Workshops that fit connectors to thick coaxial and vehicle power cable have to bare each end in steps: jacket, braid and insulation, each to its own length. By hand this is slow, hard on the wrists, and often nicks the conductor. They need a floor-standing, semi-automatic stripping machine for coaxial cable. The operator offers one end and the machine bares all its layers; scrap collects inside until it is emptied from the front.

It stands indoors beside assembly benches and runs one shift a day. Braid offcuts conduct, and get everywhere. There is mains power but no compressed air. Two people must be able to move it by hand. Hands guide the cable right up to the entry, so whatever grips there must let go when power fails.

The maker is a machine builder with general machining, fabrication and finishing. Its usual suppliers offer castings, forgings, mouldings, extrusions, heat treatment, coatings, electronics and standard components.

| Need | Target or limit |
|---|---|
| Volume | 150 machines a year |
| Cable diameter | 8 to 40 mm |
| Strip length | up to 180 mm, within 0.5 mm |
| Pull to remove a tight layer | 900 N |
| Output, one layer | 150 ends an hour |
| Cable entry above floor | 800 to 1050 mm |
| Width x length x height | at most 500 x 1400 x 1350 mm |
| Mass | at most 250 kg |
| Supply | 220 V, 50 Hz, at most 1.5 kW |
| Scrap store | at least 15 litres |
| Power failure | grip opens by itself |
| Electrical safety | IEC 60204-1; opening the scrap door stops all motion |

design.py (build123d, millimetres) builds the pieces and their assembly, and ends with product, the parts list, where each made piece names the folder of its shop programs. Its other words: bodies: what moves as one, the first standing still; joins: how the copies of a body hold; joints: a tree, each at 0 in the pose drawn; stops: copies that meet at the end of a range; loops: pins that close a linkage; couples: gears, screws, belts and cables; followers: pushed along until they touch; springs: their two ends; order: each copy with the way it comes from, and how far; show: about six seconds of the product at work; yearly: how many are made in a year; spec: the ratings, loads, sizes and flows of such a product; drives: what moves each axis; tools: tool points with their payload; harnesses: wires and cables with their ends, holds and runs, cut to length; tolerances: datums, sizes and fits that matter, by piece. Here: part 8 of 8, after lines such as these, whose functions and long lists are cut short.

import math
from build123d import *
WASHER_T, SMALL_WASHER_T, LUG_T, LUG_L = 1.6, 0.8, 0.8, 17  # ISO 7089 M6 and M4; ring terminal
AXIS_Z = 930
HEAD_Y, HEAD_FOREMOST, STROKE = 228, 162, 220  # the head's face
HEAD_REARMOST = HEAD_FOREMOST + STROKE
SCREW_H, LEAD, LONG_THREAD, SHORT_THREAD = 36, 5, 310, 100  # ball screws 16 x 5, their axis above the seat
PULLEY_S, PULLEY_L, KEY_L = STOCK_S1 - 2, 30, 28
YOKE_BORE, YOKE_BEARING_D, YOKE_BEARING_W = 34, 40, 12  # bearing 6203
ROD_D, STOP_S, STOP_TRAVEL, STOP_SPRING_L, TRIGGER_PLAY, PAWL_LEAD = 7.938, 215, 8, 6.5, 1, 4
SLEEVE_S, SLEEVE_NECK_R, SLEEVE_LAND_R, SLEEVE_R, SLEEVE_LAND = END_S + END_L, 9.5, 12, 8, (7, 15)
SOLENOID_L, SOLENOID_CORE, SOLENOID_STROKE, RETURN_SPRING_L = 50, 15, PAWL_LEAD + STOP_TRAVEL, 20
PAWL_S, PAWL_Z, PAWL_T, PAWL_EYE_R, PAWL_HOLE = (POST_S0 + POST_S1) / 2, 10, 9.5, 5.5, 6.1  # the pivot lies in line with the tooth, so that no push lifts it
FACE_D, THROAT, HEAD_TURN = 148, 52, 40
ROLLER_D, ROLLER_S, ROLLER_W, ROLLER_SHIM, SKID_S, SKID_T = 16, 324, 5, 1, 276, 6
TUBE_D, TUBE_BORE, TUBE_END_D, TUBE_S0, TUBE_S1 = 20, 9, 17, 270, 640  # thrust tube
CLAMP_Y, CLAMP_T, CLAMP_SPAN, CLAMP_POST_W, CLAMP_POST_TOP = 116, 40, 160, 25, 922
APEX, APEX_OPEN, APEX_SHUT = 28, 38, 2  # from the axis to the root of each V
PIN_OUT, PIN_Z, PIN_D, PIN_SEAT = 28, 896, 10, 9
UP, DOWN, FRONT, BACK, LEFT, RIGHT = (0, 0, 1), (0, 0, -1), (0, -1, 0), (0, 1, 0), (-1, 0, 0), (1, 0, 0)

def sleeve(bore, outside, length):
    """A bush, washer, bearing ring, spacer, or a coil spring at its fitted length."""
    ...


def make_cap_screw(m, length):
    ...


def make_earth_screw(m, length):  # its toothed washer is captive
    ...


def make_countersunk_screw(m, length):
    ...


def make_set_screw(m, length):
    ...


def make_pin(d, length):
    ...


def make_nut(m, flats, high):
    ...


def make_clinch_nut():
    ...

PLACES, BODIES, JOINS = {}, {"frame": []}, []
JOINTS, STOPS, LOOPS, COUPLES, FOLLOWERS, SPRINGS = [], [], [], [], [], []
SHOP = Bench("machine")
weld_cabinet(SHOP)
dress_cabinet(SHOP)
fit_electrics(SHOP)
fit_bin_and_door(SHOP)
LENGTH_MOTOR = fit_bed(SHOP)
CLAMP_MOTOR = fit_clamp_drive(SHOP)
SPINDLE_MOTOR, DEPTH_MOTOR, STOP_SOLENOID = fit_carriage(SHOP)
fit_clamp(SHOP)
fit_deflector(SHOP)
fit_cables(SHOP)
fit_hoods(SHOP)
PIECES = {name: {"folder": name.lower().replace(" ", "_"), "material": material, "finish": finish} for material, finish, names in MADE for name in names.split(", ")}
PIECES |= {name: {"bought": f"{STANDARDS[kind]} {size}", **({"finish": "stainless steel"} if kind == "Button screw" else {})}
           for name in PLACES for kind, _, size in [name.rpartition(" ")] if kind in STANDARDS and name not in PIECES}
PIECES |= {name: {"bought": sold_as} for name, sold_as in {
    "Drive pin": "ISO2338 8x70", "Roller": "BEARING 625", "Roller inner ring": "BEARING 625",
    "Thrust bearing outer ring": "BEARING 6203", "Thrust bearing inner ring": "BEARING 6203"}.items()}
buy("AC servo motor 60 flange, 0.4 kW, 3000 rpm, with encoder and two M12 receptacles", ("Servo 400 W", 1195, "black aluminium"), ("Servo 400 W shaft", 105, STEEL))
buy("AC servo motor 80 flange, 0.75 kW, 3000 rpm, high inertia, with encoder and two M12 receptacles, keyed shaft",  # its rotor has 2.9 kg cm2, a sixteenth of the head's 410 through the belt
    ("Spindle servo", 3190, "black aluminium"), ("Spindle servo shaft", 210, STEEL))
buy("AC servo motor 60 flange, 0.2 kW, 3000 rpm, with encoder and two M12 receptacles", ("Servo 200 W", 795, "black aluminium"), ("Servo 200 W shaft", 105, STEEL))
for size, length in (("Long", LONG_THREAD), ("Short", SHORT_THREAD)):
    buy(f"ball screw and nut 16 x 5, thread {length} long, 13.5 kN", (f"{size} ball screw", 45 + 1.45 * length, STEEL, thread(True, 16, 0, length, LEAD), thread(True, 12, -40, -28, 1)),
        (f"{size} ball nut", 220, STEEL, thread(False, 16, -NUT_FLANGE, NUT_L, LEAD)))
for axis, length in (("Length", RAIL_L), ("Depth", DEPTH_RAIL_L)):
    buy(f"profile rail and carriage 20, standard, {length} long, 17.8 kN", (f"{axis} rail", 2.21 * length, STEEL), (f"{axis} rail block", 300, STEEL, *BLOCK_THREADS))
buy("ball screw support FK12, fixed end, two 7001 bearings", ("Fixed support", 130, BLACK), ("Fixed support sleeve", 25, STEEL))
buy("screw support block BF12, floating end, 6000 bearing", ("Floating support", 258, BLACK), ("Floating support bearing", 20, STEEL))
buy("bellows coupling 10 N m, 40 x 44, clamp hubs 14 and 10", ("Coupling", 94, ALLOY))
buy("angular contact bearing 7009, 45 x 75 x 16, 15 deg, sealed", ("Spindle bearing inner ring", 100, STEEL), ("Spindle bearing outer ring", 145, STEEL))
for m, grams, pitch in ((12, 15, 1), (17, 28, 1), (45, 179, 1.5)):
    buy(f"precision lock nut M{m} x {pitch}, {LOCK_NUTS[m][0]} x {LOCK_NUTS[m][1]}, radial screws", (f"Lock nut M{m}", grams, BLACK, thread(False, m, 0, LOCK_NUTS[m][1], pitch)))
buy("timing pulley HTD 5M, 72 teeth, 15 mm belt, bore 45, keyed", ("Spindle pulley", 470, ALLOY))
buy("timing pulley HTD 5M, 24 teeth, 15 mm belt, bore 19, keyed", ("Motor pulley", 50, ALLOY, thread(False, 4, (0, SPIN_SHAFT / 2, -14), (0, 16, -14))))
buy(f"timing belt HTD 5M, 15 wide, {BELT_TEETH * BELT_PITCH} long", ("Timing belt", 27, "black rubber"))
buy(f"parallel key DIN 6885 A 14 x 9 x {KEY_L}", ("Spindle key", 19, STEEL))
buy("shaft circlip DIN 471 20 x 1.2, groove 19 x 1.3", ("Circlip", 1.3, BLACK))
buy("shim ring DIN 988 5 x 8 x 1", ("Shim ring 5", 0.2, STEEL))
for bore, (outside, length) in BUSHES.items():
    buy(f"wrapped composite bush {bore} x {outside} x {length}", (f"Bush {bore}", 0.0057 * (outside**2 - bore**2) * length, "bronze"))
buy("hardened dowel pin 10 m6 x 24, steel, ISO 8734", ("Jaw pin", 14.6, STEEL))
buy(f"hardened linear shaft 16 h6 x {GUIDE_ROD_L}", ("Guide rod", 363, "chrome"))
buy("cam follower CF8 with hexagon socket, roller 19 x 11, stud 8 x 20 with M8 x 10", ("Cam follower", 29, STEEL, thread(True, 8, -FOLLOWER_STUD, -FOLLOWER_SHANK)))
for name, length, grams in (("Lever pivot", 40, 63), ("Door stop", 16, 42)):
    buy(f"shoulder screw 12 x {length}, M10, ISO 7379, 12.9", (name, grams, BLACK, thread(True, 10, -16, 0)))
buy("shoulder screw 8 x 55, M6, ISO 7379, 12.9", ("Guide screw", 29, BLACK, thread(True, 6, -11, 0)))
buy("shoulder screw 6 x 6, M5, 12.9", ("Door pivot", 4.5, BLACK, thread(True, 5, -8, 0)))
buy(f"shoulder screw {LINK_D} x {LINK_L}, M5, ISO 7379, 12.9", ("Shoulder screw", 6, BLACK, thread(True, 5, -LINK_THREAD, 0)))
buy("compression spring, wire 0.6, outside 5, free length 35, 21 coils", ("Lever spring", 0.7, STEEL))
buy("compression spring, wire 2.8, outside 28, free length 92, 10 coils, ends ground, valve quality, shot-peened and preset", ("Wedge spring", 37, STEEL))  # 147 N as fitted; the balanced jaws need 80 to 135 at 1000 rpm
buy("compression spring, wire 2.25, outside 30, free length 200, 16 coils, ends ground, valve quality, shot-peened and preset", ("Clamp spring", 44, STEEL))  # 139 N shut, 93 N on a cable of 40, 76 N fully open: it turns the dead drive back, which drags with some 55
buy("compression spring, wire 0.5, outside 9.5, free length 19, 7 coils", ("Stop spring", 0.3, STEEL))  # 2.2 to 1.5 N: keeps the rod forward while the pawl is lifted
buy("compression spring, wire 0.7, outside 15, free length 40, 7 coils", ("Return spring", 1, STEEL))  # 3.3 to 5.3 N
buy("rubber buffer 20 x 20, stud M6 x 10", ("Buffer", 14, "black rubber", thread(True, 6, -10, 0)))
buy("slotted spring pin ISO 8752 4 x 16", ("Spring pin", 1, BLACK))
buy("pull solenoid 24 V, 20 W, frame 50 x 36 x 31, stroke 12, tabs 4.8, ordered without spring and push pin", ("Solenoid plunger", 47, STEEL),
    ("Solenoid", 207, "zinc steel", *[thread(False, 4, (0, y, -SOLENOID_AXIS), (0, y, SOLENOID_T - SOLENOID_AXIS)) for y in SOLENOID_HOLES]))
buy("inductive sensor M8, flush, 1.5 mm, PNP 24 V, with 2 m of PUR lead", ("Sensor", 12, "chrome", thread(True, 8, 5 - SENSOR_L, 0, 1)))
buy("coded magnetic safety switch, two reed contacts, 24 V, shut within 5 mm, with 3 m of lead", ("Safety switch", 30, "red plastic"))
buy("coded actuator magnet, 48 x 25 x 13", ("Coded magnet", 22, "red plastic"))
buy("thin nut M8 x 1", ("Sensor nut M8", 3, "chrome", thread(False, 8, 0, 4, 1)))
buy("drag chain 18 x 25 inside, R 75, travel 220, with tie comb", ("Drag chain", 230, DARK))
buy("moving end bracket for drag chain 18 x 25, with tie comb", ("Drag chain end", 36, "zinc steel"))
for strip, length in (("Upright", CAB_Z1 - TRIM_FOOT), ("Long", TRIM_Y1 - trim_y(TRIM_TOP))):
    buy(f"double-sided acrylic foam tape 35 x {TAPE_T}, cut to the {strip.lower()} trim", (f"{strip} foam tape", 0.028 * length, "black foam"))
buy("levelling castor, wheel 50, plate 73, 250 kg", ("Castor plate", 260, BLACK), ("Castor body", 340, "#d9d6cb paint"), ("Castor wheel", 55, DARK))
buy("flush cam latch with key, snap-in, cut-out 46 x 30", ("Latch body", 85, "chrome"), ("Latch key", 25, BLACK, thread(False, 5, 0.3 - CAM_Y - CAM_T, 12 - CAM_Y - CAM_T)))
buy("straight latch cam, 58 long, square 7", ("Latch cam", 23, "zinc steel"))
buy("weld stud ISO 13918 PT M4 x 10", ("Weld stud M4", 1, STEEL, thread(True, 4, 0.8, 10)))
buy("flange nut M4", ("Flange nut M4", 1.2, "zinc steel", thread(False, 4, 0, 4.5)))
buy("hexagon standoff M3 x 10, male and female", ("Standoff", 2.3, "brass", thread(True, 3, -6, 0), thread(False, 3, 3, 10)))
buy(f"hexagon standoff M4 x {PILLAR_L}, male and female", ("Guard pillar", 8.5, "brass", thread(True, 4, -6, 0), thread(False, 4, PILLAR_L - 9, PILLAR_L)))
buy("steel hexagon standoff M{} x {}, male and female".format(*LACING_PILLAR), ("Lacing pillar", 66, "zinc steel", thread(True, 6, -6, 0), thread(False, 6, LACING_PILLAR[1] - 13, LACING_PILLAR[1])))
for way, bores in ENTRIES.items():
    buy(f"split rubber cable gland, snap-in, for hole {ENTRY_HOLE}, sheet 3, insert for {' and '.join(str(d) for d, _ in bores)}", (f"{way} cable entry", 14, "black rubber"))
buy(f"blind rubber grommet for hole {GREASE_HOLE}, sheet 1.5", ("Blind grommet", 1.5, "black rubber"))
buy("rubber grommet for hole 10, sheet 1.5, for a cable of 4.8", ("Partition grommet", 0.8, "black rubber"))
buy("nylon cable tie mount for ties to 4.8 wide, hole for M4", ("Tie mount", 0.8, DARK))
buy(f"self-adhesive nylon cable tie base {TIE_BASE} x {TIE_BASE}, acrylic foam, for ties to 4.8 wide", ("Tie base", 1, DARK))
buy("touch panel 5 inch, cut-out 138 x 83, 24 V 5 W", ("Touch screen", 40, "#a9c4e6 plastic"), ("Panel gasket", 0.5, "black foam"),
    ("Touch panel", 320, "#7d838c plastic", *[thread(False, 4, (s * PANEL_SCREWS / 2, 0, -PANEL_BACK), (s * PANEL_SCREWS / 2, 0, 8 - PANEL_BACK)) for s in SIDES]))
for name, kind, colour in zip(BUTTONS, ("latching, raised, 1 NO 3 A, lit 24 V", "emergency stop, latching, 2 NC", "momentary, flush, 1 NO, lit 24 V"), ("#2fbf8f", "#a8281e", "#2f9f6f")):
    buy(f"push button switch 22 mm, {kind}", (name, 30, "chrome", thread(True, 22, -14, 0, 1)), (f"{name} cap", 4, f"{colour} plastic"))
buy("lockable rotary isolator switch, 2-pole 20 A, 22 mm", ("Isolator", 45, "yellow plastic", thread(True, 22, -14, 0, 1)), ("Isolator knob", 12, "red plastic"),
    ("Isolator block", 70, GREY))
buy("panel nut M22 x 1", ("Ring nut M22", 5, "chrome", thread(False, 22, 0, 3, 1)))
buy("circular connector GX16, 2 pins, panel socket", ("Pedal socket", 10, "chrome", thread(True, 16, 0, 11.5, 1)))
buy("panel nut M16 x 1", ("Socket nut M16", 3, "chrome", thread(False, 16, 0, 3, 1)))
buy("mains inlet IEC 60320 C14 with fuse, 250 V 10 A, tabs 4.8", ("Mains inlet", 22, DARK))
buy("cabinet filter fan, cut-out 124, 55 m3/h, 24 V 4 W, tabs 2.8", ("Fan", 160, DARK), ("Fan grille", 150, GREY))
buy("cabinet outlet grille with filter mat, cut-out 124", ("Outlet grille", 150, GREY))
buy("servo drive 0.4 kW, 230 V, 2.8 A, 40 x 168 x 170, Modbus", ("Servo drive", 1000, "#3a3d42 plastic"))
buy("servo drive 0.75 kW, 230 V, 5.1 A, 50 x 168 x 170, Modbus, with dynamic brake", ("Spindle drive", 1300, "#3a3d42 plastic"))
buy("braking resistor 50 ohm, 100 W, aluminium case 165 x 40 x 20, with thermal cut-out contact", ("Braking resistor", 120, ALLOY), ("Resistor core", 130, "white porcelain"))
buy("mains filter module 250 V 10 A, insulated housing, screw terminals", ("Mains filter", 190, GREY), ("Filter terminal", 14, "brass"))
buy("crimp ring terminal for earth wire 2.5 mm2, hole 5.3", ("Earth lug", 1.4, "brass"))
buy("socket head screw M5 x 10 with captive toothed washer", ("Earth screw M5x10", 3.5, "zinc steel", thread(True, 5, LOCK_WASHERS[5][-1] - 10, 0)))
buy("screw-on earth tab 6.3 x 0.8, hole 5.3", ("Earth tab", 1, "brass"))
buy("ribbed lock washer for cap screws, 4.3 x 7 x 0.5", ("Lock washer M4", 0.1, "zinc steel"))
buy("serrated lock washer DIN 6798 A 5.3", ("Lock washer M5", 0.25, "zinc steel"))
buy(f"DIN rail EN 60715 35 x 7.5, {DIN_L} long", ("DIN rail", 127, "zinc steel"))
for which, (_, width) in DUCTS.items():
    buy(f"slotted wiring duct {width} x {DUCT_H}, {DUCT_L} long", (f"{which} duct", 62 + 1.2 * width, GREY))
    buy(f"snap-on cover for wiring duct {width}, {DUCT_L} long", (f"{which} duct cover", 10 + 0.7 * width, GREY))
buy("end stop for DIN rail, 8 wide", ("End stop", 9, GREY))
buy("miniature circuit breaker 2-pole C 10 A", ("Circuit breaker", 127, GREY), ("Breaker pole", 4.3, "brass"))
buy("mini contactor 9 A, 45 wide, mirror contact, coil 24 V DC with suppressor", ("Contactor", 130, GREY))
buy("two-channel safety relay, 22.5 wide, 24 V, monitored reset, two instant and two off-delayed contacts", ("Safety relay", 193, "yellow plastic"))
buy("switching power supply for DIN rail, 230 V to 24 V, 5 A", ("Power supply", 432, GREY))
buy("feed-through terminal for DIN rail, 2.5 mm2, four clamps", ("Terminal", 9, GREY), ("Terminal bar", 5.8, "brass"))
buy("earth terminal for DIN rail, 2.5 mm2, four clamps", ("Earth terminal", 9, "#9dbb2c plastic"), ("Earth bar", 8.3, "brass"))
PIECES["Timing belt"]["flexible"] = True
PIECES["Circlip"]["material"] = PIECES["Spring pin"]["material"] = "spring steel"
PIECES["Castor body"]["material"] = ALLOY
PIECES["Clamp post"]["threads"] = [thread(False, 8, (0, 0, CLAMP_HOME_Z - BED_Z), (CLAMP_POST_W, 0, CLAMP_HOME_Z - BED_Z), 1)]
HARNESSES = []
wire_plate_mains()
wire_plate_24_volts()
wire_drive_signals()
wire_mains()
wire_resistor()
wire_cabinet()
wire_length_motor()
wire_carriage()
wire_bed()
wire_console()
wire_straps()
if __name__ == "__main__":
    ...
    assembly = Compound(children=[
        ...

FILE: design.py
        *[place * piece for piece in [make_cap_screw(6, 25)] for place in PLACES["Cap screw M6x25"]],  # Cap screw M6x25
        *[place * piece for piece in [make_cap_screw(6, 50)] for place in PLACES["Cap screw M6x50"]],  # Cap screw M6x50
        *[place * piece for piece in [make_cap_screw(6, 60)] for place in PLACES["Cap screw M6x60"]],  # Cap screw M6x60
        *[place * piece for piece in [make_cap_screw(8, 25)] for place in PLACES["Cap screw M8x25"]],  # Cap screw M8x25
        *[place * piece for piece in [make_cap_screw(8, 30)] for place in PLACES["Cap screw M8x30"]],  # Cap screw M8x30
        *[place * piece for piece in [make_cap_screw(8, 80)] for place in PLACES["Cap screw M8x80"]],  # Cap screw M8x80
        *[place * piece for piece in [make_clinch_nut()] for place in PLACES["Clinch nut M5"]],  # Clinch nut M5
        *[place * piece for piece in [make_countersunk_screw(4, 8)] for place in PLACES["Countersunk screw M4x8"]],  # Countersunk screw M4x8
        *[place * piece for piece in [make_countersunk_screw(4, 10)] for place in PLACES["Countersunk screw M4x10"]],  # Countersunk screw M4x10
        *[place * piece for piece in [make_countersunk_screw(6, 45)] for place in PLACES["Countersunk screw M6x45"]],  # Countersunk screw M6x45
        *[place * piece for piece in [make_pin(6, 30)] for place in PLACES["Dowel 6x30"]],  # Dowel 6x30
        *[place * piece for piece in [make_pin(8, 18)] for place in PLACES["Dowel 8x18"]],  # Dowel 8x18
        *[place * piece for piece in [make_pin(8, 24)] for place in PLACES["Dowel 8x24"]],  # Dowel 8x24
        *[place * piece for piece in [make_pin(8, 30)] for place in PLACES["Dowel 8x30"]],  # Dowel 8x30
        *[place * piece for piece in [make_pin(8, 70)] for place in PLACES["Drive pin"]],  # Drive pin
        *[place * piece for piece in [make_earth_screw(5, 10)] for place in PLACES["Earth screw M5x10"]],  # Earth screw M5x10
        *[place * piece for piece in [make_pin(PIN_D, 24)] for place in PLACES["Jaw pin"]],  # Jaw pin
        *[place * piece for piece in [make_nut(3, 5.5, 2.4)] for place in PLACES["Nut M3"]],  # Nut M3
        *[place * piece for piece in [make_nut(4, 7, 3.2)] for place in PLACES["Nut M4"]],  # Nut M4
        *[place * piece for piece in [make_nut(10, 16, 8.4)] for place in PLACES["Nut M10"]],  # Nut M10
        *[place * piece for piece in [sleeve(6.4, 12, WASHER_T)] for place in PLACES["Nylon washer M6"]],  # Nylon washer M6
        *[place * piece for piece in [sleeve(8.56, ROLLER_D, ROLLER_W)] for place in PLACES["Roller"]],  # Roller
        *[place * piece for piece in [sleeve(5, 8.5, ROLLER_W)] for place in PLACES["Roller inner ring"]],  # Roller inner ring
        *[place * piece for piece in [make_set_screw(4, 6)] for place in PLACES["Set screw M4x6"]],  # Set screw M4x6
        *[place * piece for piece in [make_set_screw(5, 10)] for place in PLACES["Set screw M5x10"]],  # Set screw M5x10
        *[place * piece for piece in [sleeve(TUBE_END_D, 24.4, YOKE_BEARING_W)] for place in PLACES["Thrust bearing inner ring"]],  # Thrust bearing inner ring
        *[place * piece for piece in [sleeve(24.46, YOKE_BEARING_D, YOKE_BEARING_W)] for place in PLACES["Thrust bearing outer ring"]],  # Thrust bearing outer ring
        *[place * piece for piece in [sleeve(4.3, 9, SMALL_WASHER_T)] for place in PLACES["Washer M4"]],  # Washer M4
        *[place * piece for piece in [sleeve(6.4, 12, WASHER_T)] for place in PLACES["Washer M6"]],  # Washer M6
    ])

THRUST = 2 * math.pi * 0.9 / LEAD * 1000  # newtons at a ball nut for each N m
LARGE_SERVO, SMALL_SERVO = ({"rated": round(rated * THRUST), "peak": round(peak * THRUST), "speed": 3000 * LEAD / 60, "brake": False} for rated, peak in ((1.27, 3.8), (0.64, 1.9)))
product = {
    "name": "semi-automatic coaxial cable stripping machine",
    "yearly": 150,
    "pieces": PIECES,
    "bodies": BODIES,
    "joins": JOINS,
    "joints": JOINTS,
    "stops": STOPS,
    "loops": LOOPS,
    "couples": COUPLES,
    "followers": FOLLOWERS,
    "springs": SPRINGS,
    # 220 V 50 Hz, 6 A, in 1.5 mm2: fused inlet, isolator, 10 A breaker Q, filter Z, terminals L and N, then the 24 V supply G, and by contactors K1 and K2 in series
    # and terminals L1, N1, L2 and N2 the four drives, each by three wires of its own.
    # Drives 1 to 4: length, spindle, depth and clamp motor, 2.8 A at most (spindle 5.1), each by an orange power and a green encoder cable with M12 plugs; those of spindle and depth run in the drag chain.
    # Drive 2 brakes the head, some 225 J in 0.7 s at each stop, into the 50 ohm resistor by terminals R1 and R2; the resistor's thermal contact lies in the contactors' coil circuit, between terminals WAKE and COIL.
    # 24 V, 5 A, from the supply by terminals 24V, 0V1 and 0V2: safety relay K3, and the control board (3 A fuse), which feeds solenoid (20 W) and sensors.
    # The power button switches the 24 V of fan (4 W), touch panel (5 W), drive enables and contactor coils, and with these the drives' mains.
    # The board halves the solenoid's voltage after 0.2 s; it then holds 15 N, against its spring's 5. Drives 3 and 4 are limited to their rated torque.
    # The board sends step, direction and enable to each drive and reads its alarm by screened cables; four home sensors, the trigger, power and start buttons and the pedal have a cable each.
    # Inputs and enables are active at +24 V, as the PNP sensors need, so that an earth fault blows the fuse and starts nothing.
    # The board turns the head only while carriage and clamp stand still, so that motors of 1000 W at most work together.
    # One Modbus line joins board, panel and drives: each program sets the grip as drive 4's torque limit, and reads back torque and position.
    # The stop button and the safety switches of door and front hood, two contacts each, go in series by terminals S1 to S8 to the safety relay. Its instant contact tells the board, which brakes the head and
    # opens the blades (0.2 s), then the clamp (0.2 s); its delayed contacts drop both contactors after 1 s. It watches their mirror contacts, and only the start button resets it.
    # The clamp has no brake, and its ball screw doesn't lock itself: whenever the drives lose power the grip ends, and the clamp's spring parts the jaws all the way.
    # The jaws close at 40 mm/s, with drive 4 limited to 50 N a jaw above spring and drag. The grip follows only where the encoder finds them within 1 of the program's cable diameter;
    # stopped anywhere else, or if pedal or start button is let go before, they open again.
    # Earth runs from the inlet to a boss of its own on the cabinet; from other bosses to door, service cover and mounting plate; from the plate to the earth terminals (filter, 24 V supply,
    # drives and through them the motors), to 0 V and to the bed; and from the bed to both hoods.
    "harnesses": HARNESSES,
    "drives": [
        {"joint": "length", "by": LENGTH_MOTOR, **LARGE_SERVO},
        {"joint": "spindle", "by": SPINDLE_MOTOR, "rated": 7, "peak": 21, "speed": 6000, "brake": False},
        {"joint": "depth", "by": DEPTH_MOTOR, **SMALL_SERVO},
        {"joint": "clamp", "by": CLAMP_MOTOR, **LARGE_SERVO},
        {"joint": "stop", "by": STOP_SOLENOID, "rated": 6, "peak": 6, "speed": 100, "brake": False},
    ],
    "tools": [{"on": "Face cover-1", "at": [0, HEAD_Y, AXIS_Z - THROAT / 2], "payload_kg": 1}, {"on": "Clamp jaw-2", "at": [APEX, CLAMP_Y + CLAMP_T / 2, AXIS_Z], "payload_kg": 5}],
    "tolerances": {"together": [["Bed", "Clamp block"], ["Carriage plate", "Headstock"], ["Back plate", "Guide disc"], ["Back plate", "Head body"], ["Guide disc", "Head body"]]},
    "order": SHOP.steps,
    "show": [
        {"move": {"length": HEAD_FOREMOST - HEAD_Y, "clamp": 20, "stop": SOLENOID_STROKE}, "seconds": 1},
        {"move": {"spindle": 1080, "depth": 26}, "seconds": 1.8},
        {"move": {"length": HEAD_REARMOST - HEAD_Y}, "seconds": 1},  # the sleeve is always let go here, over the tray, with a scrap window parked downward
        {"move": {"depth": 0, "clamp": 0, "stop": 0, "latch": 90}, "seconds": 0.6},
        {"move": {"length": 0, "door": 95}, "seconds": 1},  # the head stays parked on its way forward, and so runs out from under a sleeve that still leans in the window
        {"move": {"door": 0}, "seconds": 0.8},
        {"move": {"latch": 0}, "seconds": 0.3},
    ],
    "spec": {
        "size": [420, 1245, 1195],
        "grams": 223000,
        "volts": 220,
        "watts": 1200,
        "work": [
            {"drive": "length screw", "by": "motor", "out": "length", "travel": STROKE, "newtons": 1000, "rated": 1270},
            {"drive": "depth", "by": "motor", "out": "blade 1", "travel": 24, "newtons": 400, "rated": SMALL_SERVO["rated"]},  # the four blades share this force
            {"drive": "clamp", "by": "motor", "out": "right jaw", "travel": 35, "newtons": 700, "rated": LARGE_SERVO["rated"]},
        ],
        "loads": [
            {"on": "Clamp jaw-1", "newtons": 500, "way": BACK}, {"on": "Clamp jaw-2", "newtons": 500, "way": BACK},  # pulling off
            {"on": "Guide disc-1", "newtons": 1000, "way": FRONT},
            {"on": "Stop pawl-1", "newtons": 200, "way": BACK, "at": [0, HEAD_Y + SLEEVE_S + TRIGGER_PLAY, AXIS_Z + PAWL_Z]},  # a cable pushed home by hand
        ],
        "mates": [
            ["Drive bracket-1", "servo 60 input"], ["Drive bracket-1", "FK 12 mount"], ["Motor bracket-1", "servo 80 input"], ["Nut housing-1", "nut housing 16"],
            ["Yoke-1", "nut housing 16"], ["Clamp cone-1", "nut housing 16"], ["Bed-1", "rail bed 20"], ["Riser-1", "square block 20 table"],
            ["Support spacer-1", "BF 12 base"], ["Yoke-1", "housing seat 6203"], ["Headstock-1", "housing seat 7009"],
            ["Spindle-1", "keyed shaft 45", [0, HEAD_Y + PULLEY_S + PULLEY_L - 3, AXIS_Z], FRONT], ["Console-1", "22 hole"], ["Sensor bracket-1", "sensor bracket M8"],
        ],
    },
}
